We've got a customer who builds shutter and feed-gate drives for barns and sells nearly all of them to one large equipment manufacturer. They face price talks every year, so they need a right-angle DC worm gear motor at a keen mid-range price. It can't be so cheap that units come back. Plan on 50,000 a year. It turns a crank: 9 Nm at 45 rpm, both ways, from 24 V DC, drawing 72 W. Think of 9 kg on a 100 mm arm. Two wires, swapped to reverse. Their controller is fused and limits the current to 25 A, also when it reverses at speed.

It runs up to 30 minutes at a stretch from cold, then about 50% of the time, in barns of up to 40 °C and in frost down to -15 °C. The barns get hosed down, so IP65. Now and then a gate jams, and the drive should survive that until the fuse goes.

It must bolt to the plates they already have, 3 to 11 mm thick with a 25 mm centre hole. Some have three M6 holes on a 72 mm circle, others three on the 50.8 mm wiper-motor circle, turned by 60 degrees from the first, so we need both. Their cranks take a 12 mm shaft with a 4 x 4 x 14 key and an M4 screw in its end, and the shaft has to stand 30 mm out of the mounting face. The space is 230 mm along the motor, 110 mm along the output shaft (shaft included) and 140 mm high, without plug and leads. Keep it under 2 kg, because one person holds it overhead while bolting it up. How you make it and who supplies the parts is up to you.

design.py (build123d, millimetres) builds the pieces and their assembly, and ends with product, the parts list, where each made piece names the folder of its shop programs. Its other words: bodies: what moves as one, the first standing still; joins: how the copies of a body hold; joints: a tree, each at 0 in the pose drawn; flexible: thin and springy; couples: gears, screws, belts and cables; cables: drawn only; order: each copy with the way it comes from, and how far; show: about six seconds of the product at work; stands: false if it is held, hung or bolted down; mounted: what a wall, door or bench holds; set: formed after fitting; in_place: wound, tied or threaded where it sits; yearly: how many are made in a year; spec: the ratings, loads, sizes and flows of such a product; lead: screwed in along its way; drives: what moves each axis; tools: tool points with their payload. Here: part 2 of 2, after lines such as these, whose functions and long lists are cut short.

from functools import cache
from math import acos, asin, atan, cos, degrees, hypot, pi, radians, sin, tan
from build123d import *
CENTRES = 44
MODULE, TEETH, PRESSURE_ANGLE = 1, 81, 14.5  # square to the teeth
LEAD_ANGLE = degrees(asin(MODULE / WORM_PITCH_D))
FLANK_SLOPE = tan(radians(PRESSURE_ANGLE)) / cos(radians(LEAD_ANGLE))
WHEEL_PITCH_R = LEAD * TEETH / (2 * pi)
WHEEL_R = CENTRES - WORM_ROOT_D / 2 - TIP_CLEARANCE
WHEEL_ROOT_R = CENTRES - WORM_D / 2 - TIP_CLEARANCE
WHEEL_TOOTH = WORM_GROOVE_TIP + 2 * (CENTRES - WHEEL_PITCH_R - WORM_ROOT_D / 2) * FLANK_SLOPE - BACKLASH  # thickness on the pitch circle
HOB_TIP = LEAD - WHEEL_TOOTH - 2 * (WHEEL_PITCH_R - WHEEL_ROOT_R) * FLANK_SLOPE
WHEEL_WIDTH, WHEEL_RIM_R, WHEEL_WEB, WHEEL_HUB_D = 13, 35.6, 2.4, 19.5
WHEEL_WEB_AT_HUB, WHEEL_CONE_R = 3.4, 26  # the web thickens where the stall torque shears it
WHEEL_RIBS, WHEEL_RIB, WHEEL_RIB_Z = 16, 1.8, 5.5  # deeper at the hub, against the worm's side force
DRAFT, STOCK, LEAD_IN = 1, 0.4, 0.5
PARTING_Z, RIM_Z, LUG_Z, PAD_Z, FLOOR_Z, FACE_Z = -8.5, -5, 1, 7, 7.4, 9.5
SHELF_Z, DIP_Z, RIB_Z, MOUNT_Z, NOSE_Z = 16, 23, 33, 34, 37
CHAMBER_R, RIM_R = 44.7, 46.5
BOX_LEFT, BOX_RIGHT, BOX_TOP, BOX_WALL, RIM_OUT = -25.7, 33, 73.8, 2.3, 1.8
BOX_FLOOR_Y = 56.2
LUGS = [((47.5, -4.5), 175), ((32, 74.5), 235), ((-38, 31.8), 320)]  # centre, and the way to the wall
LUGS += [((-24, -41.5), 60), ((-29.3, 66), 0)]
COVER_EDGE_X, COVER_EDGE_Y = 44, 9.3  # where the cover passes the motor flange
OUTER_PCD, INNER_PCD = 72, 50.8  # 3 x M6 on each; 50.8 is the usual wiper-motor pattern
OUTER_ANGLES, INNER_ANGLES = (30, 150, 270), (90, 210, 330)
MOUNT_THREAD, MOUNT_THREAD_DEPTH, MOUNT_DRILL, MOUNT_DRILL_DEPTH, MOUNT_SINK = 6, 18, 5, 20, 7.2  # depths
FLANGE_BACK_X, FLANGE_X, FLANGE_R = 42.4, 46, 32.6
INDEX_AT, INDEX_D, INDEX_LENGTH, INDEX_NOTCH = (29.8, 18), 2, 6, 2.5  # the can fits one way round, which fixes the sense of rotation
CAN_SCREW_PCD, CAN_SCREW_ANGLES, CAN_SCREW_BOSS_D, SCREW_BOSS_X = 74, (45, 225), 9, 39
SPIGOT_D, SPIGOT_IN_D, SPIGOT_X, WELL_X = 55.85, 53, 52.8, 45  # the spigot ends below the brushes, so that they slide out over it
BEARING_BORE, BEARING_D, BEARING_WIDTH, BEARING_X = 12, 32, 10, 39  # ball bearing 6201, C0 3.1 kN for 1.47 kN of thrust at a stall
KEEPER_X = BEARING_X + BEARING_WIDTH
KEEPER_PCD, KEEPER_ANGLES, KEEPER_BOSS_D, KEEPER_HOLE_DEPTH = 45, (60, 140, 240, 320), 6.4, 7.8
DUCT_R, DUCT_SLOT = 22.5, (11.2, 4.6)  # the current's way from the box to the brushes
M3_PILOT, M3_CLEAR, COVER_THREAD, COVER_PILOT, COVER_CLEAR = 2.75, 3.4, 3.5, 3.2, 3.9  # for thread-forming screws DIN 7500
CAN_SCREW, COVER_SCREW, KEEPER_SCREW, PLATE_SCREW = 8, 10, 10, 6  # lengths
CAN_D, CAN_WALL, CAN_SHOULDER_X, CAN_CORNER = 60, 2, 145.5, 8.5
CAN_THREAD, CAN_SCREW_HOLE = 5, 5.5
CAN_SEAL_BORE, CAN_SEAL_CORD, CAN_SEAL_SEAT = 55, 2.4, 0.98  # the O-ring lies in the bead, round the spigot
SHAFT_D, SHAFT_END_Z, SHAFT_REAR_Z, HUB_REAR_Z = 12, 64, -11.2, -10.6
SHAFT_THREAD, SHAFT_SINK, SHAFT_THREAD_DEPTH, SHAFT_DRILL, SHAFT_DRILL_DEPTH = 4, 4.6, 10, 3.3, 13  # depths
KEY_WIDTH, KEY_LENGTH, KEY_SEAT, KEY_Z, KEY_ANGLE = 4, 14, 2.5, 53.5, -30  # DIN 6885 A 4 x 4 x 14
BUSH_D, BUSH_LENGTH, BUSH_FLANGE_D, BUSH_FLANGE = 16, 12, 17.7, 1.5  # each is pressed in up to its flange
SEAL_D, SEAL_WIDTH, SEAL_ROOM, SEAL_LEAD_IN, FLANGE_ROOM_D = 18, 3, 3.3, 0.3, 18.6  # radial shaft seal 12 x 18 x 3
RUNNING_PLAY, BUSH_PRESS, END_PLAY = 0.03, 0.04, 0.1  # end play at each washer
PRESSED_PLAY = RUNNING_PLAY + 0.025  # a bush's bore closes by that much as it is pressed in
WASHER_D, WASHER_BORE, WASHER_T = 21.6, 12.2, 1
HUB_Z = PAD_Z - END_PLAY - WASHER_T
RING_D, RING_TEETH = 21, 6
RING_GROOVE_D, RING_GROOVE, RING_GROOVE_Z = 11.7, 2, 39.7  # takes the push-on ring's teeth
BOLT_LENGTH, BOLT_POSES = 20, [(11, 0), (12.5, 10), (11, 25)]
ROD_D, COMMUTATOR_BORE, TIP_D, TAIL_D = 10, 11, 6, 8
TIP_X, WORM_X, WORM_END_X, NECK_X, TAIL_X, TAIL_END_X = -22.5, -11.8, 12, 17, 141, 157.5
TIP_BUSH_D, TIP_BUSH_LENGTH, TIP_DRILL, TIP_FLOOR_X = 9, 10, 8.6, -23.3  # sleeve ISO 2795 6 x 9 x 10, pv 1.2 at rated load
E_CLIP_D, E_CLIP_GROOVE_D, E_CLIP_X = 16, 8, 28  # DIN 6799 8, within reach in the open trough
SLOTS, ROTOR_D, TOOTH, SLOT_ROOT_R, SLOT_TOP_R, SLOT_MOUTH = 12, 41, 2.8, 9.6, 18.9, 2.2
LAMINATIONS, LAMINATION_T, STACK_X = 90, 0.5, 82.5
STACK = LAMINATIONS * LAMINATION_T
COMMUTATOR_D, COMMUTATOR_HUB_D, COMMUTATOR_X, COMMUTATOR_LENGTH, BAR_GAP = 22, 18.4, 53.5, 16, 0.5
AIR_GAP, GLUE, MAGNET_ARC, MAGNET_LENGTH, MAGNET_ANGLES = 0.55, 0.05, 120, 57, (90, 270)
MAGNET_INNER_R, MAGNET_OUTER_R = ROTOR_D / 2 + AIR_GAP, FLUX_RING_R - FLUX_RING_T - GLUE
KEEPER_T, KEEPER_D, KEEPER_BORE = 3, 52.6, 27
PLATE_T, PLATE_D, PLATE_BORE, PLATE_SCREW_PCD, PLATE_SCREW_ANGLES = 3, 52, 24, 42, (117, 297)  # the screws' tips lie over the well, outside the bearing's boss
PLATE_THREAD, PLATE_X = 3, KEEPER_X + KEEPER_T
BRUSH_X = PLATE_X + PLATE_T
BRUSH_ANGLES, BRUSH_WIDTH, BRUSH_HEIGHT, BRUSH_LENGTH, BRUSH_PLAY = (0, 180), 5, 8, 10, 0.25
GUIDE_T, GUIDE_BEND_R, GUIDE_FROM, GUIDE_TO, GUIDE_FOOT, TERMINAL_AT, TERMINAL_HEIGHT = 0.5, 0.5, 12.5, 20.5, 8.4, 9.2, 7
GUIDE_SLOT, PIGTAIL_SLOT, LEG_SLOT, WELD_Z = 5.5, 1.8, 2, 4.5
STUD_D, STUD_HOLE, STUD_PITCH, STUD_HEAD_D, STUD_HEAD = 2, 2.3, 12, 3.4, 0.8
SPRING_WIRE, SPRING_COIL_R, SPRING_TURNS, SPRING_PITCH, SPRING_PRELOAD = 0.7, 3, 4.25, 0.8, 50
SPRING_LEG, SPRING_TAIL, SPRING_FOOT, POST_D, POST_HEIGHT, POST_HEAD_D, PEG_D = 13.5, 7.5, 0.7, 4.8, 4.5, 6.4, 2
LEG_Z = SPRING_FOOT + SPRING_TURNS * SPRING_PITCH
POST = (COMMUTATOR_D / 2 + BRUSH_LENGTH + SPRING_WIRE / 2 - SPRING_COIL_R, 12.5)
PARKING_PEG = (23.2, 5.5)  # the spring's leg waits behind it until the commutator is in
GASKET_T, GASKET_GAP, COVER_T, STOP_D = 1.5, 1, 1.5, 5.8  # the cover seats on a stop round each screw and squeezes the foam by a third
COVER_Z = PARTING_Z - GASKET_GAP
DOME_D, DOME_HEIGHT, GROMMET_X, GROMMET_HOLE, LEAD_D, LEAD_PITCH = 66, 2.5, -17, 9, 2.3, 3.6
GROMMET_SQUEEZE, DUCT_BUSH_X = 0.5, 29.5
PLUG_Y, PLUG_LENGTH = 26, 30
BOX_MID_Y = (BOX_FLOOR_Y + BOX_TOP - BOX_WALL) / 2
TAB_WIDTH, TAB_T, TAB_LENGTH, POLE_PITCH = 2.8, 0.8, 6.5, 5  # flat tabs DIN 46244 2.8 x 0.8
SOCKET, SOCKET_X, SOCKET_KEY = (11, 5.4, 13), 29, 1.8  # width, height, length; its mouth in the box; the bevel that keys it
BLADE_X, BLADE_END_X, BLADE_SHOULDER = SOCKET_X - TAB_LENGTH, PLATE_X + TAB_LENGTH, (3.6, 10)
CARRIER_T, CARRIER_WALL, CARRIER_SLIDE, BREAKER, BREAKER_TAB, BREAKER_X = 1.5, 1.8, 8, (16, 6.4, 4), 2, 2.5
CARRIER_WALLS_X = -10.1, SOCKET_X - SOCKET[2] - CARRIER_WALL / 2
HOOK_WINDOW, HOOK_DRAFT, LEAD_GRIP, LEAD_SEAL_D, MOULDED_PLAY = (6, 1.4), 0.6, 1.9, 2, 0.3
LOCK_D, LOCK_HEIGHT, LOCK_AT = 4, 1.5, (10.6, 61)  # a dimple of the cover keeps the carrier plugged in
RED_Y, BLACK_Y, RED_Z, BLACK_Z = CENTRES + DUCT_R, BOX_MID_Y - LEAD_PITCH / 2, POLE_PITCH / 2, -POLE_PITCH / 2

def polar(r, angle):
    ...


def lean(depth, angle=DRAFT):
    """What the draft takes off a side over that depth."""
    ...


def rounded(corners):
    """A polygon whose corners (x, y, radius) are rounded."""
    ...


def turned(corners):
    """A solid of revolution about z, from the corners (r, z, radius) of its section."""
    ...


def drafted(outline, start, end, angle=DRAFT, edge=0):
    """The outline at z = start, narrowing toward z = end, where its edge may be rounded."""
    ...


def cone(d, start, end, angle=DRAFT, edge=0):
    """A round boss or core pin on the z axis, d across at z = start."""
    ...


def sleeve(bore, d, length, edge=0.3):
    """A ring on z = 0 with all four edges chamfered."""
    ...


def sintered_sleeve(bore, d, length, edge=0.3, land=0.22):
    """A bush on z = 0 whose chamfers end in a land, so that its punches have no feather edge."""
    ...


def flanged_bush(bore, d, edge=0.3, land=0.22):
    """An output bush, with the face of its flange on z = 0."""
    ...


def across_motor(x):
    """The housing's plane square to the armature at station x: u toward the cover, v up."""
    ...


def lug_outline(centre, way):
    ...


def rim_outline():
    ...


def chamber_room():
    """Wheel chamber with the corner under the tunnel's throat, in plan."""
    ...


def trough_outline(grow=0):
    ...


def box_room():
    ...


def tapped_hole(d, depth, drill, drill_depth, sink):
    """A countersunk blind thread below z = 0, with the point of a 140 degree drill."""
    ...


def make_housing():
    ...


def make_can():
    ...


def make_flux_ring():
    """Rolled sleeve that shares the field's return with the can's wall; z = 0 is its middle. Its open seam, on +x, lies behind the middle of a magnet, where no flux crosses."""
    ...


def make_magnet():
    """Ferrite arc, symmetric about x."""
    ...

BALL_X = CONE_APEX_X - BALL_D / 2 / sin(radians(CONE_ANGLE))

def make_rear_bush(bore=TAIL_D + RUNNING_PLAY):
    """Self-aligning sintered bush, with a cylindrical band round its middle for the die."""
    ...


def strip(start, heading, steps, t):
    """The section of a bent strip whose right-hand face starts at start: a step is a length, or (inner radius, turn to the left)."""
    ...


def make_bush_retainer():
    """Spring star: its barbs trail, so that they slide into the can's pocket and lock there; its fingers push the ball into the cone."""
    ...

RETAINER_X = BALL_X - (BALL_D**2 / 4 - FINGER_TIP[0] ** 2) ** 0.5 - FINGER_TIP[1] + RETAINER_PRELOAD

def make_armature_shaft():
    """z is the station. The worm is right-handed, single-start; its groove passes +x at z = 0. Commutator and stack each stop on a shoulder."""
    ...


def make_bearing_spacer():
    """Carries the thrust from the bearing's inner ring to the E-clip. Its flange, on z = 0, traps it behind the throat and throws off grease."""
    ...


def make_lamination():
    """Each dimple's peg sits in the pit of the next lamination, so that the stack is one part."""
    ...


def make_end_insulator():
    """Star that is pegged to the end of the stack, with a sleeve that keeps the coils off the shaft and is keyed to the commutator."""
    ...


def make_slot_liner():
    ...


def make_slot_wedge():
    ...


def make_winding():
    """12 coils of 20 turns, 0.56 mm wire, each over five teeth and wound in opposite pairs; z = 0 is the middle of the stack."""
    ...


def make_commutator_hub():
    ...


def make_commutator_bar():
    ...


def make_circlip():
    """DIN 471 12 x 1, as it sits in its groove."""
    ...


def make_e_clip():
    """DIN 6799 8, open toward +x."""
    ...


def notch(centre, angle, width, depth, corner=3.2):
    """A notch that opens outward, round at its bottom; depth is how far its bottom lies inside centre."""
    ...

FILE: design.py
def keeper_outline():
    with BuildSketch() as outline:
        Circle(KEEPER_D / 2)
        add(notch(polar(DUCT_R, 90), 90, DUCT_SLOT[0] + 0.5, DUCT_SLOT[1] / 2 + 0.3, DUCT_SLOT[1] / 2), mode=Mode.SUBTRACT)
        fillet([v for v in outline.vertices() if abs(hypot(v.X, v.Y) - KEEPER_D / 2) < 0.01 and abs(v.Y) > 1], 0.8)
    return outline.sketch


def make_bearing_keeper():
    """Clamps the ball bearing's outer ring against the worm's thrust, and carries the brush plate. The well centres it, the duct bush clocks it."""
    with BuildPart() as keeper:
        with BuildSketch():
            add(keeper_outline())
            Circle(KEEPER_BORE / 2, mode=Mode.SUBTRACT)
            with Locations([polar(PLATE_SCREW_PCD / 2, a) for a in PLATE_SCREW_ANGLES]):
                Circle(PLATE_THREAD / 2, mode=Mode.SUBTRACT)
            with Locations([polar(KEEPER_PCD / 2, a) for a in KEEPER_ANGLES]):
                Circle(M3_CLEAR / 2, mode=Mode.SUBTRACT)
        extrude(amount=KEEPER_T)
    return keeper.part


def stud_places():
    return [Rot(0, 0, a) * Pos((GUIDE_FROM + GUIDE_TO) / 2, side * STUD_PITCH / 2) for a in BRUSH_ANGLES for side in (-1, 1)]


def make_brush_plate(staked=True):
    """z = 0 is the face that the brushes slide on. Studs and posts are hot-staked over the guides' feet and the springs."""

    def stud(d, height, head_d):
        if staked:
            return [cone(d, 0, height), cone(head_d, height, height + STUD_HEAD, 0)]
        return [cone(d, 0, height + STUD_HEAD * (head_d / d) ** 2)]

    with BuildPart() as plate:
        with BuildSketch():
            Circle(PLATE_D / 2)
            Circle(PLATE_BORE / 2, mode=Mode.SUBTRACT)
            with Locations((0, DUCT_R)):  # takes the socket one way round
                add(socket_outline(0.2, PLATE_D / 2 - DUCT_R + 1), mode=Mode.SUBTRACT)
            for angle in KEEPER_ANGLES:
                add(notch(polar(KEEPER_PCD / 2, angle), angle, 6.4, 3.2), mode=Mode.SUBTRACT)
            with Locations([polar(PLATE_SCREW_PCD / 2, a) for a in PLATE_SCREW_ANGLES]):
                Circle(M3_CLEAR / 2, mode=Mode.SUBTRACT)
        extrude(amount=-PLATE_T)
        with Locations([Rot(0, 0, a) for a in BRUSH_ANGLES]):
            with Locations(POST):  # spring post, cored from below, and the peg for the spring's tail
                add(stud(POST_D, POST_HEIGHT, POST_HEAD_D))
                add(cone(2, -PLATE_T, POST_HEIGHT - 0.5), mode=Mode.SUBTRACT)
                with Locations((1.2 - SPRING_TAIL, SPRING_COIL_R - (SPRING_WIRE + PEG_D) / 2)):
                    add(cone(PEG_D, 0, 2.5, edge=0.3))
            with Locations(PARKING_PEG):
                add(cone(PEG_D, 0, LEG_Z + SPRING_WIRE, edge=0.3))
        with Locations(stud_places()):
            add(stud(STUD_D, GUIDE_T, STUD_HEAD_D))
    return plate.part


def guide_steps():
    """The guide's section from the end of its plain foot to the top of its terminal."""
    r, t, half, high = GUIDE_BEND_R, GUIDE_T, (BRUSH_WIDTH + BRUSH_PLAY) / 2, BRUSH_HEIGHT + BRUSH_PLAY
    wall = high - 2 * r - t
    return [GUIDE_FOOT - half - t - r, (r, 90), wall, (r, -90), 2 * (half - r), (r, -90), wall, (r, 90), TERMINAL_AT - half - t - 2 * r, (r, 90), TERMINAL_HEIGHT - r - t]


def make_brush_guide():
    """Brass box for a brush on +x. It is the brush's terminal too: pigtail and lead are resistance-welded to the two faces of its tab."""
    with BuildPart() as guide:
        extrude(Plane((GUIDE_FROM, 0, 0), x_dir=(0, -1, 0), z_dir=(-1, 0, 0)) * strip((-GUIDE_FOOT, 0), 0, guide_steps(), GUIDE_T), GUIDE_TO - GUIDE_FROM, dir=(1, 0, 0))
        with Locations([((GUIDE_FROM + GUIDE_TO) / 2, side * STUD_PITCH / 2, 0) for side in (-1, 1)]):
            Cylinder(STUD_HOLE / 2, 4 * GUIDE_T, mode=Mode.SUBTRACT)
        with BuildSketch(Plane.XY.offset(BRUSH_HEIGHT)):  # the pigtail follows the brush as it wears
            with Locations((GUIDE_TO, 0)):
                SlotOverall(2 * GUIDE_SLOT, PIGTAIL_SLOT)
        extrude(amount=2 * GUIDE_T, mode=Mode.SUBTRACT)
        with BuildSketch(Plane.XZ):  # and so does the spring's leg
            with Locations((GUIDE_TO, LEG_Z)):
                SlotOverall(2 * GUIDE_SLOT, LEG_SLOT)
        extrude(amount=-BRUSH_WIDTH, mode=Mode.SUBTRACT)
    return guide.part


def make_brush():
    """Copper-graphite brush on +x, ground to the commutator."""
    with BuildPart() as brush:
        Box(COMMUTATOR_D / 2 + BRUSH_LENGTH, BRUSH_WIDTH, BRUSH_HEIGHT, align=(Align.MIN, Align.CENTER, Align.MIN))
        Cylinder(COMMUTATOR_D / 2, 3 * BRUSH_HEIGHT, mode=Mode.SUBTRACT)
    return brush.part


def make_brush_spring():
    """Torsion spring about z, wound clockwise. Its tail points to -x at the bottom of the coil, its leg to -y at the top."""
    wire = SPRING_WIRE / 2
    with BuildPart() as spring:
        with BuildLine(mode=Mode.PRIVATE) as coil:
            Helix(SPRING_PITCH, SPRING_TURNS * SPRING_PITCH, SPRING_COIL_R, lefthand=True)
        helix = Pos(0, 0, SPRING_FOOT) * Rot(0, 0, 90) * coil.line.edges()[0]
        with BuildLine(mode=Mode.PRIVATE) as path:
            tail = Line(helix @ 0 - Vector(SPRING_TAIL, 0), helix @ 0)
            add(helix)
            Line(helix @ 1, helix @ 1 - Vector(0, SPRING_LEG))
        with BuildSketch(Plane(tail @ 0, z_dir=tail % 0)):
            Circle(wire)
        sweep(path=path.wire(), transition=Transition.TRANSFORMED)
    return spring.part


# Output


def wheel_blank():
    """The wheel as moulded round the shaft's knurl: rim, web, hub and ribs on both sides."""
    half, rim, web, hub = WHEEL_WIDTH / 2, WHEEL_R, WHEEL_WEB / 2, WHEEL_HUB_D / 2
    slope, draft = lean(half, 1.5), lean(half, 0.6)
    with BuildPart() as blank:
        add(turned([(SHAFT_D / 2, HUB_REAR_Z), (hub - slope, HUB_REAR_Z), (hub, -WHEEL_WEB_AT_HUB / 2, 1), (WHEEL_CONE_R, -web), (WHEEL_RIM_R, -web, 1),
                    (WHEEL_RIM_R + slope, -half), (rim - draft, -half), (rim, 0), (rim - draft, half - LEAD_IN), (rim - LEAD_IN, half), (WHEEL_RIM_R + slope, half), (WHEEL_RIM_R, web, 1),
                    (WHEEL_CONE_R, web), (hub, WHEEL_WEB_AT_HUB / 2, 1), (hub - slope, HUB_Z), (SHAFT_D / 2, HUB_Z)]))
        deep, foot = HUB_REAR_Z + 0.3, WHEEL_RIB / 2
        front, rear = foot - lean(WHEEL_RIB_Z), foot + lean(deep)
        with BuildPart(mode=Mode.PRIVATE) as rib:
            section = [(-rear, deep), (rear, deep), (foot, 0), (front, WHEEL_RIB_Z), (-front, WHEEL_RIB_Z), (-foot, 0)]
            extrude(Plane.YZ.offset(hub - 1) * rounded(section), WHEEL_RIM_R - hub + 2)
            extrude(Plane.XZ * rounded([(hub, deep), (WHEEL_RIM_R + 1, -WHEEL_RIB_Z), (WHEEL_RIM_R + 1, deep)]), WHEEL_RIB, both=True, mode=Mode.SUBTRACT)
        with PolarLocations(0, WHEEL_RIBS):
            add(rib.part)
    return blank.part


def tooth_gap():
    """The gap on +x between two teeth, across the axis."""
    base, top = WHEEL_PITCH_R * cos(atan(FLANK_SLOPE)), WHEEL_R + 0.3

    def involute(r):
        return tan(acos(base / r)) - acos(base / r)

    def half_gap(r):
        if r < base:  # the fillet that the hob's corner leaves
            roll = acos(WHEEL_ROOT_R / r)
            return roll + (HOB_TIP / 2 - r * sin(roll)) / WHEEL_PITCH_R
        return pi / TEETH - WHEEL_TOOTH / 2 / WHEEL_PITCH_R - involute(WHEEL_PITCH_R) + involute(r)

    radii = (WHEEL_ROOT_R, (WHEEL_ROOT_R + base) / 2, base, (base + top) / 2, top)
    flanks = [[polar(r, side * degrees(half_gap(r))) for r in radii] for side in (-1, 1)]
    with BuildSketch() as gap:
        with BuildLine():
            for flank in flanks:
                ThreePointArc(flank[:3])
                ThreePointArc(flank[2:])
            for end in (0, -1):
                Line(flanks[0][end], flanks[1][end])
        make_face()
    return gap.face()


def make_worm_wheel():
    """81 right-handed teeth at the worm's lead angle, chamfered on the side that enters the mesh.
    At 60 Nm four teeth share 1,470 N. The worst takes 540: 85 MPa of bending over the face, 135 under the worm alone; damp glass-filled nylon bears 180."""
    reach = WHEEL_WIDTH / 2 + 0.1
    with BuildPart() as gap:
        loft([Pos(0, 0, z) * Rot(0, 0, degrees(lean(z, LEAD_ANGLE) / WHEEL_PITCH_R)) * tooth_gap() for z in (-reach, reach)], ruled=True)
    with BuildPart() as wheel:
        add(wheel_blank())
        with PolarLocations(0, TEETH):
            add(gap.part, mode=Mode.SUBTRACT)
    return wheel.part


def make_output_shaft():
    """z is the level in the housing; the key seat faces +x. The end inside the wheel is knurled."""
    with BuildPart() as shaft:
        add(cone(SHAFT_D, SHAFT_REAR_Z, SHAFT_END_Z, 0))
        chamfer(shaft.edges().filter_by(GeomType.CIRCLE), LEAD_IN)
        add(Pos(0, 0, RING_GROOVE_Z) * sleeve(RING_GROOVE_D, 2 * SHAFT_D, RING_GROOVE, 0), mode=Mode.SUBTRACT)
        with Locations((0, 0, SHAFT_END_Z)):
            add(tapped_hole(SHAFT_THREAD, SHAFT_THREAD_DEPTH, SHAFT_DRILL, SHAFT_DRILL_DEPTH, SHAFT_SINK), mode=Mode.SUBTRACT)
        with BuildSketch(Plane.YZ.offset(SHAFT_D / 2 - KEY_SEAT)):  # key seat DIN 6885
            with Locations((0, KEY_Z)):
                SlotOverall(KEY_LENGTH, KEY_WIDTH, rotation=90)
        extrude(amount=KEY_WIDTH, mode=Mode.SUBTRACT)
    return shaft.part


def make_key():
    with BuildPart() as key:
        with BuildSketch(Plane.YZ):
            SlotOverall(KEY_LENGTH, KEY_WIDTH, rotation=90)
        extrude(amount=KEY_WIDTH)
        chamfer(key.edges().group_by(Axis.X)[-1] + key.edges().group_by(Axis.X)[0], 0.2)
    return key.part


def make_output_bush():
    return flanged_bush(SHAFT_D + PRESSED_PLAY, BUSH_D + BUSH_PRESS)


def make_tip_bush():
    return sintered_sleeve(TIP_D + PRESSED_PLAY, TIP_BUSH_D + BUSH_PRESS, TIP_BUSH_LENGTH)


def make_thrust_washer():
    return sleeve(WASHER_BORE, WASHER_D, WASHER_T, 0)


def make_push_on_ring():
    """Spring ring with a rolled rim; its teeth bite the shaft."""
    rim, bore = RING_D / 2, RING_GROOVE_D / 2 - 0.02
    with BuildPart() as ring:
        add(turned([(rim, 0), (rim, 1.5, 0.7), (rim - 1.5, 1.5, 0.6), (rim - 1.7, 0.4), (bore, 2.3), (bore, 1.85), (rim - 1.8, 0), (rim - 1.35, 0), (rim - 1.15, 1.15, 0.3), (rim - 0.35, 1.15, 0.35), (rim - 0.35, 0)]))
        with BuildSketch():
            with PolarLocations(bore, RING_TEETH):
                Polygon((-0.5, -0.9), (2.4, -0.3), (2.4, 0.3), (-0.5, 0.9), align=None)
        extrude(amount=3, mode=Mode.SUBTRACT)
    return ring.part


# Cover and terminal box


@cache
def cover_outline():
    with BuildSketch() as outline:
        add(rim_outline())
        add([lug_outline(centre, way) for centre, way in LUGS])
        add(rounded([(COVER_EDGE_X, COVER_EDGE_Y, 1), (RIM_R + 2, COVER_EDGE_Y - 2), (RIM_R + 2, 20), (COVER_EDGE_X, 20)]), mode=Mode.SUBTRACT)
    return outline.sketch


def make_cover():
    """z = 0 is the outer face, the gasket lies on top. A dome stiffens it behind the wheel."""
    def dome(z):
        return turned([(0, z + 0.01), (DOME_D / 2 + DOME_HEIGHT + 0.01, z + 0.01), (DOME_D / 2, z - DOME_HEIGHT), (0, z - DOME_HEIGHT)])

    with BuildPart() as cover:
        with BuildSketch():
            add(cover_outline())
            with Locations([centre for centre, way in LUGS]):
                Circle(COVER_CLEAR / 2, mode=Mode.SUBTRACT)
            with Locations((GROMMET_X, BOX_MID_Y)):
                Circle(GROMMET_HOLE / 2, mode=Mode.SUBTRACT)
        extrude(amount=COVER_T)
        add(dome(0))
        add(dome(COVER_T), mode=Mode.SUBTRACT)
        with Locations(LOCK_AT):
            add(cone(LOCK_D + 2 * LOCK_HEIGHT, COVER_T, COVER_T + LOCK_HEIGHT, 45))
            add(cone(LOCK_D + 2 * LOCK_HEIGHT, 0, LOCK_HEIGHT, 45), mode=Mode.SUBTRACT)
    return cover.part


def gasket_windows():
    with BuildSketch() as windows:
        add(chamber_room())
        add(trough_outline(-0.3))
        add(box_room())
    return windows.sketch


def make_cover_gasket():
    """Runs inside the screws, notched for their stops. Its bar seals the terminal box from the grease."""
    with BuildPart() as gasket:
        with BuildSketch():
            add(cover_outline())
            add(rim_outline(), mode=Mode.INTERSECT)
            add(gasket_windows(), mode=Mode.SUBTRACT)
            with Locations([centre for centre, way in LUGS]):
                Circle(STOP_D / 2 + 0.3, mode=Mode.SUBTRACT)
        extrude(amount=GASKET_T)
    return gasket.part


def carrier_hooks():
    """For the breaker and the socket: middle along x, width, and the levels of their seat and their top."""
    return [(BREAKER_X, BREAKER[1], RED_Z + BREAKER[2] / 2, RED_Z - BREAKER[2] / 2), (SOCKET_X - SOCKET[2] / 2, SOCKET[1], SOCKET[0] / 2, -SOCKET[0] / 2)]


def hook_arm(x, section, width=5):
    """A snap arm, with draft on its ends."""
    floor = FLOOR_Z - CARRIER_T
    with BuildPart() as arm:
        extrude(Plane.YZ.offset(x) * rounded(section), width / 2, both=True)
        add(drafted(rounded([(x - width / 2, 0), (x + width / 2, 0), (x + width / 2, BOX_TOP), (x - width / 2, BOX_TOP)]), floor, COVER_Z), mode=Mode.INTERSECT)
    return arm.part


def make_lead_carrier():
    """Tray in the terminal box, drawn in the housing's frame. It is wired on the bench, laid in and slid along x onto the blades.
    The first wall grips the leads, the second backs the socket; hooks hold breaker and socket."""
    half, top = CARRIER_WALL / 2, COVER_Z + MOULDED_PLAY
    left, low, high, floor = CARRIER_WALLS_X[0] - half, BOX_FLOOR_Y + 0.7, BOX_TOP - BOX_WALL - 0.7, FLOOR_Z - CARRIER_T
    slots = [(0, RED_Y, RED_Z, LEAD_GRIP), (0, BLACK_Y, BLACK_Z, LEAD_GRIP), (1, RED_Y, RED_Z, LEAD_D + 0.1)]
    with BuildPart() as carrier:
        with BuildSketch(Plane.XY.offset(floor)):
            add(rounded([(left, low), (SOCKET_X, low, 2), (SOCKET_X, high, 4), (left, high)]))
        extrude(amount=CARRIER_T)
        chamfer(carrier.edges().group_by(Axis.Z)[-1], 0.5)
        for x in CARRIER_WALLS_X:
            add(drafted(rounded([(x - half, low), (x + half, low), (x + half, high), (x - half, high)]), floor, top, 0.7))
        for wall, y, z, width in slots:
            slot = [(y - width / 2, z + LEAD_D / 2, 0.9), (y - width / 2 - 0.25, top - 1), (y + width / 2 + 0.25, top - 1), (y + width / 2, z + LEAD_D / 2, 0.9)]
            extrude(Plane.YZ.offset(CARRIER_WALLS_X[wall]) * rounded(slot), CARRIER_WALL, both=True, mode=Mode.SUBTRACT)
        with BuildSketch(Plane.XY.offset(floor)):  # end stops under the breaker's tabs
            with Locations([(BREAKER_X + way * (BREAKER[0] / 2 + 0.7), RED_Y) for way in (-1, 1)]):
                Rectangle(1.2, 4)
        extrude(amount=RED_Z + 0.6 - floor)
        for x, width, seat, lid in carrier_hooks():
            with BuildSketch(Plane.XY.offset(floor)):  # pads
                with Locations([(x + way * (HOOK_WINDOW[0] / 2 + 1.5), RED_Y - 0.5) for way in (-1, 1)]):
                    Rectangle(1.5, width - 1.5)
            extrude(amount=seat - floor)
            for way in (-1, 1):
                side = RED_Y + way * width / 2
                foot, inner = side + way * lean(floor - lid, HOOK_DRAFT), side - way * HOOK_WINDOW[1]
                window = [(foot, floor - 1), (inner, floor - 1), (inner, FLOOR_Z + 1), (foot, FLOOR_Z + 1)]
                extrude(Plane.YZ.offset(x) * rounded(window), HOOK_WINDOW[0] / 2, both=True, mode=Mode.SUBTRACT)
                add(hook_arm(x, [(foot, floor), (side, lid), (side - way * 0.4, lid), (side - way * 0.4, lid - 0.4), (side + way * 0.2, lid - 1.6), (side + way * 0.8, lid - 1.6), (side + way * 1.05, floor)]))
    return carrier.part


def blade_outline():
    """A tab at each end, and shoulders that anchor it in the duct bush; x is the station."""
    half, shoulder, middle, point = TAB_WIDTH / 2, BLADE_SHOULDER[0] / 2, (BLADE_X + BLADE_END_X) / 2, 0.6
    start, end = middle - BLADE_SHOULDER[1] / 2, middle + BLADE_SHOULDER[1] / 2
    edge = [(BLADE_X, half - point), (BLADE_X + 2 * point, half), (start, half), (start + point, shoulder), (end - point, shoulder), (end, half), (BLADE_END_X - 2 * point, half), (BLADE_END_X, half - point)]
    return rounded([(x, -y) for x, y in edge] + edge[::-1])


def make_terminal_blade():
    with BuildPart() as blade:
        extrude(blade_outline(), TAB_T)
    return blade.part


def blade_places():
    """In the duct bush."""
    return [Location(Plane((side * POLE_PITCH / 2, -TAB_T / 2, 0), x_dir=(0, 0, 1), z_dir=(0, 1, 0))) for side in (-1, 1)]


def make_duct_bush():
    """Moulded round the two blades that lead through the duct; z is the station. Its collar lies between the well's floor and the keeper."""
    width, height = DUCT_SLOT
    with BuildPart() as bush:
        with BuildSketch(Plane.XY.offset(KEEPER_X - MOULDED_PLAY)):
            SlotOverall(width + 3, height + 0.3)
        extrude(amount=WELL_X - KEEPER_X + MOULDED_PLAY, taper=DRAFT)
        with BuildSketch(Plane.XY.offset(KEEPER_X - MOULDED_PLAY)):
            SlotOverall(width, height)
        extrude(amount=KEEPER_T + MOULDED_PLAY, taper=2 * DRAFT)
        with BuildSketch(Plane.XY.offset(WELL_X)):
            SlotOverall(width + 0.1, height + 0.1)
        extrude(amount=DUCT_BUSH_X - WELL_X, taper=DRAFT)
        add([place * make_terminal_blade() for place in blade_places()], mode=Mode.SUBTRACT)
    return bush.part


# Bought parts


def make_breaker():
    with BuildPart() as breaker:
        Box(*BREAKER)
        fillet(breaker.edges().filter_by(Axis.Z), 1)
        Box(BREAKER[0] + 2 * BREAKER_TAB, 2.4, 0.6)
    return breaker.part

def socket_outline(play=0, top=SOCKET[1] / 2):
    half, low = SOCKET[0] / 2 + play, -SOCKET[1] / 2 - play
    return rounded([(-half, low), (half - SOCKET_KEY, low), (half, low + SOCKET_KEY), (half, top), (-half, top)])


def make_socket():
    """Two sprung receptacles in a keyed housing. Its mouth is on z = 0, the leads are crimped in at the top."""
    with BuildPart() as socket:
        extrude(socket_outline(), SOCKET[2])
        with BuildSketch():
            with Locations((-POLE_PITCH / 2, 0), (POLE_PITCH / 2, 0)):
                Rectangle(TAB_WIDTH, TAB_T)
        extrude(amount=TAB_LENGTH + 1, mode=Mode.SUBTRACT)
    return socket.part


def make_shaft_seal():
    """Radial seal with a steel-stiffened outside; its back is on z = 0, and its lip is drawn into the shaft by its preload."""
    outside, lip = SEAL_D / 2 + 0.04, SHAFT_D / 2 - 0.15
    return turned([(lip + 0.7, 0), (outside, 0), (outside, SEAL_WIDTH - 0.4), (outside - 0.3, SEAL_WIDTH), (outside - 1, SEAL_WIDTH), (outside - 1, 1),
                   (lip + 1.2, 1), (lip + 0.7, SEAL_WIDTH - 0.3), (lip, SEAL_WIDTH - 0.6), (lip, SEAL_WIDTH - 1)])


def make_grommet():
    """z = 0 is the cover's outer face."""
    neck, lip = GROMMET_HOLE / 2 + GROMMET_SQUEEZE, GROMMET_HOLE / 2 + 1.5
    with BuildPart() as grommet:
        add(turned([(0, -3.5), (neck, -3.5), (lip, -1.5), (lip, 0), (neck, 0), (neck, COVER_T), (lip - 0.3, COVER_T), (lip - 0.3, COVER_T + 0.6), (neck - 1, COVER_T + 2), (0, COVER_T + 2)]))
        with Locations((0, -LEAD_PITCH / 2), (0, LEAD_PITCH / 2)):
            Cylinder(LEAD_SEAL_D / 2, 10, mode=Mode.SUBTRACT)
    return grommet.part


def make_plug():
    """Sealed two-pole plug with a key rib; the leads enter at the top."""
    with BuildPart() as plug:
        with BuildSketch():
            RectangleRounded(16, 10, 3)
        extrude(amount=PLUG_LENGTH)
        with Locations((3, 5, 0)):
            Box(2, 2, 14, align=(Align.CENTER, Align.CENTER, Align.MIN))
        with BuildSketch():
            RectangleRounded(13.6, 7.6, 2)
            with Locations((-3, 0), (3, 0)):
                Rectangle(2.8, 0.8, mode=Mode.SUBTRACT)
        extrude(amount=12, mode=Mode.SUBTRACT)
    return plug.part


def make_lobe_screw(d, length, head, height, socket):
    """Pan head with a six-lobe socket (ISO 14583, DIN 7500)."""
    with BuildPart() as screw:
        with BuildSketch(Plane.XZ):
            with BuildLine():
                Polyline((0, height), (0, -length), (0.38 * d, -length), (d / 2, 0.12 * d - length), (d / 2, 0), (head / 2, 0), (head / 2, 0.45 * height))
                ThreePointArc((head / 2, 0.45 * height), (0.42 * head, 0.78 * height), (0.26 * head, height))
                Line((0.26 * head, height), (0, height))
            make_face()
        revolve(axis=Axis.Z)
        with BuildSketch(Plane.XY.offset(height)):
            Circle(socket / 2)
            with PolarLocations(0.55 * socket, 6):
                Circle(0.19 * socket, mode=Mode.SUBTRACT)
        extrude(amount=-0.5 * height, mode=Mode.SUBTRACT)
    return screw.part


def make_flange_bolt():
    """DIN 6921 M6."""
    with BuildPart() as bolt:
        with BuildSketch():
            RegularPolygon(5, 6, major_radius=False)
        extrude(amount=6)
        add(turned([(0, 0), (6, 0), (6, 5.2), (4.7, 6), (0, 6)]), mode=Mode.INTERSECT)
        add(turned([(0, -BOLT_LENGTH), (2.4, -BOLT_LENGTH), (3, 0.6 - BOLT_LENGTH), (3, 0), (6.8, 0), (6.8, 1.1, 0.4), (4.8, 2.2), (0, 2.2)]))
        add(cone(8.4, 6, 5.7, 50), mode=Mode.SUBTRACT)  # the head's indent
    return bolt.part


def make_o_ring(bore, cord):
    with BuildPart() as ring:
        Torus((bore + cord) / 2, cord / 2)
    return ring.part


AXIS_Z = RIM_R
GEARBOX = Location(Plane((0, 0, AXIS_Z), x_dir=(1, 0, 0), z_dir=(0, -1, 0)))
MOTOR = GEARBOX * Location(across_motor(0))
OUTPUT = GEARBOX * Rot(0, 0, KEY_ANGLE)
ARMATURE = MOTOR * Rot(0, 0, 90)  # a crest of the worm points at the wheel
DUCT = MOTOR * Pos(0, DUCT_R)
FLIP = Rot(180, 0, 0)

if __name__ == "__main__":
    lamination, liner, bar, insulator, magnet, circlip = make_lamination(), make_slot_liner(), make_commutator_bar(), make_end_insulator(), make_magnet(), make_circlip()
    guide, brush, brush_spring, bush, washer, bolt = make_brush_guide(), make_brush(), make_brush_spring(), make_output_bush(), make_thrust_washer(), make_flange_bolt()
    can_screw, cover_screw = make_lobe_screw(CAN_THREAD, CAN_SCREW, 9.5, 3.7, 4.5), make_lobe_screw(COVER_THREAD, COVER_SCREW, 7, 2.6, 3.3)
    keeper_screw, plate_screw = (make_lobe_screw(3, length, 5.6, 2.4, 2.8) for length in (KEEPER_SCREW, PLATE_SCREW))
    brush_places = [MOTOR * Rot(0, 0, a) * Pos(0, 0, BRUSH_X) for a in BRUSH_ANGLES]
    wedge, terminal, socket = make_slot_wedge(), make_terminal_blade(), make_socket()
    slot_places = [ARMATURE * Rot(0, 0, 360 * k / SLOTS) for k in range(SLOTS)]
    assembly = Compound(children=[
        GEARBOX * make_housing(),  # Housing-1
        GEARBOX * Pos(0, 0, PAD_Z) * bush,  # Output bush-1
        GEARBOX * Pos(0, 0, NOSE_Z - SEAL_ROOM) * FLIP * bush,  # Output bush-2
        MOTOR * Pos(0, 0, TIP_X) * make_tip_bush(),  # Tip bush-1
        GEARBOX * Pos(0, 0, NOSE_Z - SEAL_ROOM + SEAL_WIDTH) * FLIP * make_shaft_seal(),  # Shaft seal-1
        *[GEARBOX * Pos(*polar(OUTER_PCD / 2, a), MOUNT_Z + free) * Rot(0, 0, turn) * bolt for a, (free, turn) in zip(OUTER_ANGLES, BOLT_POSES)],  # Mounting bolt
        MOTOR * Pos(0, 0, FLANGE_X) * make_can(),  # Can-1
        MOTOR * Pos(*INDEX_AT, FLANGE_X + CAN_WALL - INDEX_LENGTH) * sleeve(INDEX_D - 0.8, INDEX_D, INDEX_LENGTH, 0.15),  # Index pin-1
        MOTOR * Pos(0, 0, FLANGE_X + CAN_SEAL_SEAT) * make_o_ring(SPIGOT_D + 2 * CAN_SEAL_SEAT - CAN_SEAL_CORD, CAN_SEAL_CORD),  # Can seal-1
        *[MOTOR * Pos(*polar(CAN_SCREW_PCD / 2, a), FLANGE_X + CAN_WALL) * can_screw for a in CAN_SCREW_ANGLES],  # Can screw
        MOTOR * Rot(0, 0, MAGNET_ANGLES[0]) * Pos(0, 0, STACK_X + STACK / 2) * make_flux_ring(),  # Flux ring-1
        *[MOTOR * Rot(0, 0, a) * Pos(0, 0, STACK_X + (STACK - MAGNET_LENGTH) / 2) * magnet for a in MAGNET_ANGLES],  # Magnet
        MOTOR * Pos(0, 0, BALL_X) * make_rear_bush(),  # Rear bush-1
        MOTOR * Pos(0, 0, RETAINER_X) * make_bush_retainer(),  # Bush retainer-1
        MOTOR * Pos(0, 0, BEARING_X) * sleeve(18.9, BEARING_D, BEARING_WIDTH),  # Bearing outer ring-1
        DUCT * make_duct_bush(),  # Duct bush-1
        *[DUCT * place * terminal for place in blade_places()],  # Terminal blade
        DUCT * Pos(0, 0, PLATE_X) * socket,  # Socket-1
        DUCT * Pos(0, 0, SOCKET_X) * Rot(0, 180, 0) * socket,  # Socket-2
        MOTOR * Pos(0, 0, KEEPER_X) * make_bearing_keeper(),  # Bearing keeper-1
        *[MOTOR * Pos(*polar(KEEPER_PCD / 2, a), PLATE_X) * keeper_screw for a in KEEPER_ANGLES],  # Keeper screw
        MOTOR * Pos(0, 0, BRUSH_X) * make_brush_plate(),  # Brush plate-1
        *[MOTOR * Pos(*polar(PLATE_SCREW_PCD / 2, a), BRUSH_X) * plate_screw for a in PLATE_SCREW_ANGLES],  # Plate screw
        *[place * guide for place in brush_places],  # Brush guide
        *[place * brush for place in brush_places],  # Brush
        *[place * Pos(*POST) * brush_spring for place in brush_places],  # Brush spring
        ARMATURE * make_armature_shaft(),  # Armature shaft-1
        ARMATURE * Pos(0, 0, BEARING_X) * sleeve(BEARING_BORE, 18.4, BEARING_WIDTH),  # Bearing inner ring-1
        ARMATURE * Pos(0, 0, KEEPER_X) * circlip,  # Circlip-1
        ARMATURE * Pos(0, 0, BEARING_X) * FLIP * make_bearing_spacer(),  # Bearing spacer-1
        MOTOR * Pos(0, 0, E_CLIP_X) * Rot(0, 0, 180) * make_e_clip(),  # E-clip-1
        *[ARMATURE * Pos(0, 0, STACK_X + k * LAMINATION_T) * lamination for k in range(LAMINATIONS)],  # Lamination
        ARMATURE * Pos(0, 0, STACK_X) * FLIP * insulator,  # End insulator-1
        ARMATURE * Pos(0, 0, STACK_X + STACK) * insulator,  # End insulator-2
        *[place * Pos(0, 0, STACK_X) * liner for place in slot_places],  # Slot liner
        *[place * Pos(0, 0, STACK_X) * wedge for place in slot_places],  # Slot wedge
        ARMATURE * Pos(0, 0, STACK_X + STACK / 2) * make_winding(),  # Winding-1
        ARMATURE * Pos(0, 0, COMMUTATOR_X) * make_commutator_hub(),  # Commutator hub-1
        *[place * Pos(0, 0, COMMUTATOR_X) * bar for place in slot_places],  # Commutator bar
        OUTPUT * make_output_shaft(),  # Output shaft-1
        GEARBOX * Rot(0, 0, 90) * make_worm_wheel(),  # Worm wheel-1
        *[OUTPUT * Pos(0, 0, z) * washer for z in (HUB_Z, NOSE_Z + END_PLAY)],  # Thrust washer
        GEARBOX * Pos(0, 0, NOSE_Z + END_PLAY + WASHER_T) * Rot(0, 0, 35) * make_push_on_ring(),  # Push-on ring-1
        OUTPUT * Pos(SHAFT_D / 2 - KEY_SEAT, 0, KEY_Z) * make_key(),  # Key-1
        GEARBOX * make_lead_carrier(),  # Lead carrier-1
        GEARBOX * Pos(BREAKER_X, RED_Y, RED_Z) * make_breaker(),  # Thermal breaker-1
        GEARBOX * Pos(0, 0, PARTING_Z - (GASKET_GAP + GASKET_T) / 2) * make_cover_gasket(),  # Cover gasket-1
        GEARBOX * Pos(0, 0, COVER_Z - COVER_T) * make_cover(),  # Cover-1
        *[GEARBOX * Pos(*centre, COVER_Z - COVER_T) * FLIP * cover_screw for centre, way in LUGS],  # Cover screw
        GEARBOX * Pos(GROMMET_X, BOX_MID_Y, COVER_Z - COVER_T) * make_grommet(),  # Grommet-1
        Pos(GROMMET_X, PLUG_Y, 0) * make_plug(),  # Plug-1
    ])


def copies(name, count):
    return [f"{name}-{k + 1}" for k in range(count)]


def in_gearbox(x, y, z):
    return [x, -z, AXIS_Z + y]


def in_motor(u, v, x):
    return [x, u, AXIS_Z + CENTRES + v]


def thread(d, pitch, length):
    return [{"male": True, "d": d, "pitch": pitch, "from": [0, 0, 0], "to": [0, 0, -length]}]


def forming_screw(d, pitch, length):
    return {"bought": f"DIN7500 M{d}x{length} thread-forming pan head screw, six-lobe", "material": "steel", "finish": "zinc steel", "threads": thread(d, -pitch, length)}


def lead(finish, points):
    return {"d": LEAD_D, "finish": finish, "through": [["frame", at, way] for at, way in points]}


def lead_from_plug(side, y, level):
    """Up behind the cover with a quarter twist, through the grommet and the carrier's first wall."""
    x, z, aside = GROMMET_X, AXIS_Z + BOX_MID_Y, side * LEAD_PITCH / 2
    return [([x + aside, PLUG_Y, PLUG_LENGTH], UP), ([x + aside, PLUG_Y, z - 35], UP), ([x, PLUG_Y + aside, z - 10], UP), ([x, PLUG_Y - 10, z + aside], FRONT),
            (in_gearbox(x, BOX_MID_Y + aside, COVER_Z), FRONT), (in_gearbox(CARRIER_WALLS_X[0], y, level), NOSE)]


def socket_lead(side):
    """Where a lead leaves the socket on the brush plate."""
    return in_motor(side * POLE_PITCH / 2, DUCT_R, PLATE_X + SOCKET[2]), NOSE


def round_the_brushes(angle, way):
    """A point of a lead that runs along the can's wall above the brush guides."""
    return in_motor(*polar(DUCT_R + 1, angle), PLATE_X + SOCKET[2] + 3 * LEAD_D), [0, *polar(1, angle + 90 * way)]


NOSE, TAIL, FRONT, REAR, UP = [1, 0, 0], [-1, 0, 0], [0, -1, 0], [0, 1, 0], [0, 0, 1]
GUIDE_MID, PIGTAIL_AT = (GUIDE_FROM + GUIDE_TO) / 2, GUIDE_TO - 1.5
SIDE_ENTRY = 25  # the way in from the side, between brush plate and winding
COMMUTATOR = ["Commutator hub-1", *copies("Commutator bar", SLOTS)]
BOUGHT_COMMUTATOR = "hook commutator, 12 bars, 22 x 11 x 16, notched hub"
BOUGHT_BEARING = "BEARING 6201-2RS, sealed deep-groove ball bearing 12 x 32 x 10"

product = {
    "name": "Right-angle worm gear motor, 24 V, 9 Nm",
    "yearly": 50000,
    "pieces": {
        "Housing": {"folder": "housing", "material": "aluminium A380", "finish": "#9c9d9b cast aluminium"},
        "Can": {"folder": "can", "material": "steel DC01", "finish": "zinc steel"},
        "Flux ring": {"folder": "flux_ring", "material": "galvanised steel DX51D", "finish": "zinc steel"},
        "Cover": {"folder": "cover", "material": "galvanised steel DX51D", "finish": "zinc steel"},
        "Cover gasket": {"folder": "cover_gasket", "material": "foam", "finish": "black rubber"},  # closed-cell NBR
        "Output shaft": {"folder": "output_shaft", "material": "steel C45", "finish": "steel"},
        "Worm wheel": {"folder": "worm_wheel", "material": "PA6-GF30", "finish": "#ece7d3 plastic"},  # heat-stabilised
        "Output bush": {"folder": "output_bush", "material": "sintered bronze", "finish": "bronze"},
        "Thrust washer": {"folder": "thrust_washer", "material": "spring steel", "finish": "steel"},
        "Armature shaft": {"folder": "armature_shaft", "material": "steel C45", "finish": "steel"},
        "Lamination": {"folder": "lamination", "material": "electrical steel M400-50A", "finish": "steel"},  # the strip comes insulated on both faces
        "End insulator": {"folder": "end_insulator", "material": "PA6-GF30", "finish": "#ece7d3 plastic"},
        "Tip bush": {"folder": "tip_bush", "material": "sintered bronze", "finish": "bronze"},
        "Rear bush": {"folder": "rear_bush", "material": "sintered bronze", "finish": "bronze"},
        "Bush retainer": {"folder": "bush_retainer", "material": "spring steel", "finish": "steel", "flexible": True},
        "Bearing keeper": {"folder": "bearing_keeper", "material": "structural steel S355", "finish": "zinc steel"},
        "Brush plate": {"folder": "brush_plate", "material": "PA6-GF30 V0", "finish": "black plastic", "set": True},
        "Brush guide": {"folder": "brush_guide", "material": "brass C260", "finish": "brass"},
        "Brush spring": {"folder": "brush_spring", "material": "spring steel", "finish": "steel", "flexible": True},
        "Lead carrier": {"folder": "lead_carrier", "material": "PA6", "finish": "#ece7d3 plastic"},
        "Duct bush": {"folder": "duct_bush", "material": "PA6", "finish": "#ece7d3 plastic"},
        "Terminal blade": {"folder": "terminal_blade", "material": "brass C260", "finish": "tin"},
        "Bearing spacer": {"folder": "bearing_spacer", "material": "free-cutting steel 11SMnPb30", "finish": "steel"},
        "Magnet": {"bought": f"ferrite arc magnet Y28H-2, Br 0.37 T, HcJ 385 kA/m, R{MAGNET_INNER_R:g} x R{MAGNET_OUTER_R:g} x {MAGNET_LENGTH}, {MAGNET_ARC} degrees",
                   "material": "ferrite", "finish": "#38383a ceramic", "grams": 66},  # a high-coercivity grade, whose edges bear a stall in the cold
        "Winding": {"bought": "enamelled copper wire 0.56 mm, class 180, 48 m, for 24 V 3 A", "material": "copper", "finish": "copper", "grams": 106},
        "Slot liner": {"bought": "slot liner, aramid paper 0.2 mm", "material": "card", "finish": "#e9e2c8 plastic", "grams": 0.25},
        "Slot wedge": {"bought": "slot wedge, aramid board 0.5 mm", "material": "card", "finish": "#e9e2c8 plastic", "grams": 0.13},
        "Commutator hub": {"bought": BOUGHT_COMMUTATOR, "material": "bakelite", "finish": "#3a2a22 plastic", "grams": 5},
        "Commutator bar": {"bought": BOUGHT_COMMUTATOR, "material": "copper", "finish": "copper", "grams": 1.3},
        "Brush": {"bought": "copper-graphite brush 5 x 8 x 10 with pigtail", "material": "copper graphite", "finish": "#40342f ceramic", "grams": 1.6},
        "Bearing outer ring": {"bought": BOUGHT_BEARING, "material": "steel", "finish": "steel", "grams": 26},
        "Bearing inner ring": {"bought": BOUGHT_BEARING, "material": "steel", "finish": "steel", "grams": 11},
        "Circlip": {"bought": "DIN471 12x1 circlip", "material": "spring steel", "finish": "blackened steel", "flexible": True},
        "E-clip": {"bought": f"DIN6799 {E_CLIP_GROOVE_D}"},
        "Index pin": {"bought": f"ISO8752 {INDEX_D}x{INDEX_LENGTH} spring pin", "material": "stainless spring steel 301", "finish": "steel"},
        "Push-on ring": {"bought": "push-on retaining ring for a 12 mm shaft", "material": "spring steel", "finish": "blackened steel", "flexible": True},
        "Key": {"bought": "DIN6885 A 4x4x14 parallel key", "material": "steel C45", "finish": "steel"},
        "Shaft seal": {"bought": f"radial shaft seal {SHAFT_D}x{SEAL_D}x{SEAL_WIDTH}, single lip", "material": "rubber NBR", "finish": "black rubber"},
        "Can seal": {"bought": f"ORING {CAN_SEAL_BORE}x{CAN_SEAL_CORD}", "material": "rubber NBR"},
        "Mounting bolt": {"bought": f"DIN6921 M6x{BOLT_LENGTH} hexagon flange bolt", "material": "steel", "finish": "bright zinc steel", "threads": thread(MOUNT_THREAD, 1, BOLT_LENGTH)},
        "Can screw": {"bought": f"ISO14583 M5x{CAN_SCREW} pan head screw, six-lobe T25, with locking patch", "material": "steel", "finish": "zinc steel", "threads": thread(CAN_THREAD, 0.8, CAN_SCREW)},
        "Cover screw": forming_screw(COVER_THREAD, 0.6, COVER_SCREW),
        "Keeper screw": forming_screw(3, 0.5, KEEPER_SCREW),
        "Plate screw": {"bought": f"ISO14583 M3x{PLATE_SCREW} pan head screw, six-lobe T10, with locking patch", "material": "steel", "finish": "zinc steel", "threads": thread(PLATE_THREAD, 0.5, PLATE_SCREW)},
        "Thermal breaker": {"bought": "self-holding thermal breaker 24 V, opens at 105 C and stays open until the supply is cut, holds 4 A at 85 C, opens 25 A within 4 s", "material": "steel", "finish": "nickel", "grams": 3},
        "Socket": {"bought": "two-pole socket for 2.8 x 0.8 tabs, keyed, 24 V 25 A", "material": "PA6", "finish": "black plastic", "grams": 1.5},
        "Grommet": {"bought": "two-hole sealing grommet for a 9 mm hole", "material": "rubber NBR", "finish": "black rubber"},
        "Plug": {"bought": "sealed two-pole plug, keyed, 24 V 25 A", "material": "PA6", "finish": "black plastic", "grams": 6},
    },
    "bodies": {
        "frame": ["Housing-1"],
        "armature": ["Armature shaft-1", "Bearing inner ring-1", "Circlip-1", "Bearing spacer-1", "E-clip-1", *copies("Lamination", LAMINATIONS), *copies("End insulator", 2),
                     *copies("Slot liner", SLOTS), *copies("Slot wedge", SLOTS), "Winding-1", *COMMUTATOR],
        "output": ["Output shaft-1", "Worm wheel-1", *copies("Thrust washer", 2), "Push-on ring-1", "Key-1"],  # the washers float on the shaft
    },
    "joins": [
        *([name, "Housing-1", "press"] for name in (*copies("Output bush", 2), "Tip bush-1", "Shaft seal-1", "Index pin-1")),
        ["Flux ring-1", "Can-1", "glue"],  # heat-cured epoxy, in one cure with the magnets
        *([name, "Flux ring-1", "glue"] for name in copies("Magnet", 2)),
        ["Bush retainer-1", "Can-1", "press"],  # a tube on its ring presses it to depth; its barbs bend further back and bite, and are drawn as stamped
        *([name, "Armature shaft-1", "press"] for name in (*copies("Lamination", LAMINATIONS), "Commutator hub-1", "Bearing inner ring-1")),
        *([name, "Armature shaft-1", "snap"] for name in ("Circlip-1", "E-clip-1")),
        *(["Winding-1", name, "tie"] for name in copies("End insulator", 2)),
        *(["Winding-1", name, "glue"] for name in (*copies("Slot liner", SLOTS), *copies("Slot wedge", SLOTS))),  # trickled polyester resin
        *(["Winding-1", name, "weld"] for name in copies("Commutator bar", SLOTS)),
        # The staked heads clamp the guides, but only trap the springs on their posts
        *(["Brush plate-1", name, "stake"] for name in (*copies("Brush guide", 2), *copies("Brush spring", 2))),
        ["Worm wheel-1", "Output shaft-1", "overmould"],
        ["Key-1", "Output shaft-1", "press"],  # h9 in a P9 seat, both drawn at 4
        ["Push-on ring-1", "Output shaft-1", "press"],  # sprung teeth, pushed on to a feeler gauge that sets the end play
        *([name, "Lead carrier-1", "snap"] for name in ("Thermal breaker-1", "Socket-2")),
        *(["Duct bush-1", name, "overmould"] for name in copies("Terminal blade", 2)),
        *([socket, name, "press"] for socket in copies("Socket", 2) for name in copies("Terminal blade", 2)),  # sprung receptacles, drawn spread to the tabs
        ["Grommet-1", "Cover-1", "snap"],
    ],
    "joints": [
        {"name": "output", "type": "hinge", "on": "frame", "moves": "output", "at": in_gearbox(0, 0, (PAD_Z + NOSE_Z) / 2), "axis": FRONT},
        {"name": "armature", "type": "hinge", "on": "frame", "moves": "armature", "at": in_motor(0, 0, BEARING_X + BEARING_WIDTH / 2), "axis": NOSE},
    ],
    "couples": [{"follows": "armature", "drive": "output", "ratio": TEETH, "between": ["Armature shaft-1", "Worm wheel-1"]}],
    # It has no brake and is not rated to hold a load: the lead angle of 6.5 degrees resists at rest, but not under vibration or once running,
    # and a shorted armature only slows 9 Nm to 1 or 2 rpm. A host that hangs a load on it needs a brake of its own.
    # The motor gives 0.055 Nm an ampere when warm, and 1.3 Nm in a cold stall at 25 A; the polished worm in PTFE grease (friction 0.05 to 0.06) passes on 63 to 67%.
    # Duty: 9 Nm for 30 minutes from cold, or 50% of the time, in a room of 40 C at most. The breaker shares the worm tunnel's wall and temperature.
    "drives": [{"joint": "output", "by": ["Magnet-1", "Winding-1"], "rated": 9, "peak": 60, "speed": 270, "brake": False}],
    "tools": [{"on": "Output shaft-1", "at": in_gearbox(0, 0, KEY_Z), "payload_kg": 9}],
    # Supply: one rail, 24 V DC from the host's fused reversing bridge, 3 A rated and 25 A stalled; the bridge limits a reversal at speed to 25 A, and the host's stop button cuts it.
    # Motor: plug, red lead, thermal breaker, red link, socket 2, blade 1, socket 1, red lead, guide 2, pigtail, brush 2, commutator and coils,
    # brush 1, pigtail, guide 1, black lead, socket 1, blade 2, socket 2, black lead, plug.
    "cables": [
        lead("red plastic", [*lead_from_plug(1, RED_Y, RED_Z), (in_gearbox(BREAKER_X - BREAKER[0] / 2 - BREAKER_TAB, RED_Y, RED_Z), NOSE)]),
        lead("red plastic", [(in_gearbox(x, RED_Y, RED_Z), NOSE) for x in (BREAKER_X + BREAKER[0] / 2 + BREAKER_TAB, SOCKET_X - SOCKET[2])]),
        lead("black plastic", [*lead_from_plug(-1, BLACK_Y, BLACK_Z), (in_gearbox(BREAKER_X, (BLACK_Y + RED_Y) / 2, BLACK_Z - 0.5), [1, 0, 0.25]),
                               (in_gearbox(SOCKET_X - SOCKET[2] - CARRIER_WALL, RED_Y, BLACK_Z), NOSE), (in_gearbox(SOCKET_X - SOCKET[2], RED_Y, BLACK_Z), NOSE)]),
        lead("red plastic", [socket_lead(-1), round_the_brushes(120, 1), (in_motor(-GUIDE_MID, TERMINAL_AT + GUIDE_T + LEAD_D / 2, BRUSH_X + WELD_Z), TAIL)]),
        lead("black plastic", [socket_lead(1), round_the_brushes(60, -1), round_the_brushes(20, -1), round_the_brushes(-12, -1),
                               (in_motor(GUIDE_MID, -TERMINAL_AT - GUIDE_T - LEAD_D / 2, BRUSH_X + WELD_Z), TAIL)]),
        *({"d": 1.2, "finish": "copper", "through": [["frame", in_motor(way * PIGTAIL_AT, 0, BRUSH_X + BRUSH_HEIGHT), NOSE],
                                                    ["frame", in_motor(way * (PIGTAIL_AT + GUIDE_MID) / 2, -way * 4.3, BRUSH_X + BRUSH_HEIGHT + 4.5), [0, -way * 0.3, -way]],
                                                    ["frame", in_motor(way * GUIDE_MID, -way * (TERMINAL_AT - 0.6), BRUSH_X + WELD_Z), TAIL]]} for way in (1, -1)),
    ],
    "order": [
        {"put": ["Housing-1"]},
        {"put": ["Tip bush-1"], "from": NOSE, "travel": 80},
        {"put": ["Output bush-1"], "from": REAR, "travel": 35},
        {"put": ["Output bush-2"], "from": FRONT, "travel": 20},
        {"put": ["Index pin-1"], "from": NOSE, "travel": 15},
        {"group": "feed-through", "steps": [
            {"put": copies("Terminal blade", 2)},
            {"put": ["Duct bush-1"], "from": TAIL, "travel": 35}]},  # it is moulded round them and never slides
        {"put": ["@feed-through"], "from": NOSE, "travel": 35},
        {"put": ["Bearing spacer-1"], "from": NOSE, "travel": 30},
        {"group": "brush gear", "steps": [
            {"put": ["Brush plate-1"]},
            {"put": copies("Brush guide", 2), "from": NOSE, "travel": 12},
            {"put": ["Bearing keeper-1"], "from": TAIL, "travel": 10},
            {"put": copies("Plate screw", len(PLATE_SCREW_ANGLES)), "from": NOSE, "travel": 15},
            {"put": ["Brush-1"], "from": REAR, "travel": 20},
            {"put": ["Brush-2"], "from": FRONT, "travel": 20},
            {"put": copies("Brush spring", 2), "from": NOSE, "travel": 12}]},  # their legs are parked
        {"group": "armature", "steps": [
            {"put": ["Armature shaft-1"]},
            {"put": ["Circlip-1"], "from": TAIL, "travel": 75},
            {"put": COMMUTATOR, "from": NOSE, "travel": 110},
            {"put": ["End insulator-1"], "from": NOSE, "travel": 95},
            *({"put": [name], "from": NOSE, "travel": 80} for name in copies("Lamination", LAMINATIONS)),  # they leave the die interlocked and are pressed on as one stack
            {"put": ["End insulator-2"], "from": NOSE, "travel": 35},
            {"put": copies("Slot liner", SLOTS), "from": NOSE, "travel": 80},
            {"put": ["Winding-1"], "in_place": "wound"},
            # After wedging, the rotor is impregnated, its commutator is skimmed on the journals, and it is balanced to G6.3 by cuts in the stack, not drawn
            {"put": copies("Slot wedge", SLOTS), "from": NOSE, "travel": 80},
            {"put": ["@brush gear"], "from": TAIL, "travel": 95},  # over the worm; the springs are let go, and it hangs on the commutator by its brushes
            # A tube presses on the inner ring alone, up to the circlip, while the tail's end stands on the anvil
            {"put": ["Bearing inner ring-1", "Bearing outer ring-1"], "from": TAIL, "travel": 75}]},
        {"put": ["@armature"], "from": NOSE, "travel": 95},  # the outer ring slides into its seat, and the keeper into the well and over the duct bush
        # The keeper's screws are set in from the side, below the winding; a T10 blade of 3 x 200 reaches them straight past the stack
        *({"put": [name], "path": [[KEEPER_SCREW + 2, 0, 0], [0, *polar(SIDE_ENTRY, a)]]} for name, a in zip(copies("Keeper screw", len(KEEPER_ANGLES)), KEEPER_ANGLES)),
        {"put": ["Socket-1"], "path": [[TAB_LENGTH + 2, 0, 0], [0, 0, SIDE_ENTRY]]},
        {"put": ["E-clip-1"], "from": REAR, "travel": 25},
        {"group": "field", "steps": [
            {"put": ["Can-1"]},
            {"put": ["Rear bush-1"], "from": TAIL, "travel": 115},
            {"put": ["Bush retainer-1"], "from": TAIL, "travel": 110},
            # The ring goes in with its seam pinched shut. A spreading mandrel clocks seam and magnets to the can's index notch, and holds them to the wall until the glue has cured
            {"put": ["Flux ring-1"], "from": TAIL, "travel": 95},
            {"put": copies("Magnet", 2), "from": TAIL, "travel": 95}]},
        {"put": ["Can seal-1"], "from": NOSE, "travel": 115},
        {"put": ["@field"], "from": NOSE, "travel": 115},
        {"put": copies("Can screw", 2), "from": NOSE, "travel": 120},
        {"group": "wheel", "steps": [
            {"put": ["Output shaft-1"]},
            {"put": ["Worm wheel-1"], "from": REAR, "travel": 20},  # it is moulded on the knurl and never slides
            {"put": ["Thrust washer-1"], "from": FRONT, "travel": 65}]},
        # The mesh takes 15 g of synthetic grease with PTFE, which is not drawn
        {"put": ["@wheel"], "from": REAR, "travel": 100, "lead": round(2 * pi * WHEEL_PITCH_R / tan(radians(LEAD_ANGLE))), "at": in_gearbox(0, 0, 0)},
        {"put": ["Shaft seal-1"], "from": FRONT, "travel": 35},  # over a fitting sleeve that covers key seat and groove
        {"put": ["Thrust washer-2"], "from": FRONT, "travel": 30},
        {"put": ["Push-on ring-1"], "from": FRONT, "travel": 30},
        {"group": "carrier", "steps": [{"put": ["Lead carrier-1"]}, {"put": ["Thermal breaker-1", "Socket-2"], "from": REAR, "travel": 16}]},
        {"put": ["@carrier"], "path": [[-CARRIER_SLIDE, 0, 0], [0, 45, 0]]},
        {"put": ["Cover gasket-1"], "from": REAR, "travel": 30},
        {"group": "cover", "steps": [{"put": ["Cover-1"]}, {"put": ["Grommet-1"], "from": REAR, "travel": 8}]},
        {"put": ["@cover"], "from": REAR, "travel": 30},  # it slides down the leads, which were threaded through its grommet on the bench
        {"put": copies("Cover screw", len(LUGS)), "from": REAR, "travel": 35},
        {"put": ["Plug-1"], "from": REAR, "travel": 20},  # it comes crimped on the leads
        {"put": ["Key-1"], "from": [cos(radians(KEY_ANGLE)), 0, sin(radians(KEY_ANGLE))], "travel": 10},
        {"put": copies("Mounting bolt", 3), "from": FRONT, "travel": 25},
    ],
    "show": [{"move": {"output": 720}, "seconds": 2.7, "steady": True}, {"move": {"output": 720}, "seconds": 0.5}, {"move": {"output": 0}, "seconds": 2.7, "steady": True}],
    "stands": False,
    "mounted": ["Housing-1"],
    "spec": {"grams": 1735, "size": [208, None, 126], "volts": 24, "watts": 72, "ip": 65,
             "mates": [["Housing-1", f"PCD {OUTER_PCD}"], ["Housing-1", f"PCD {INNER_PCD}"], ["Housing-1", "M6"], ["Output shaft-1", "M4"]],
             "loads": [{"joint": "output", "newton_metres": 9}]},
}
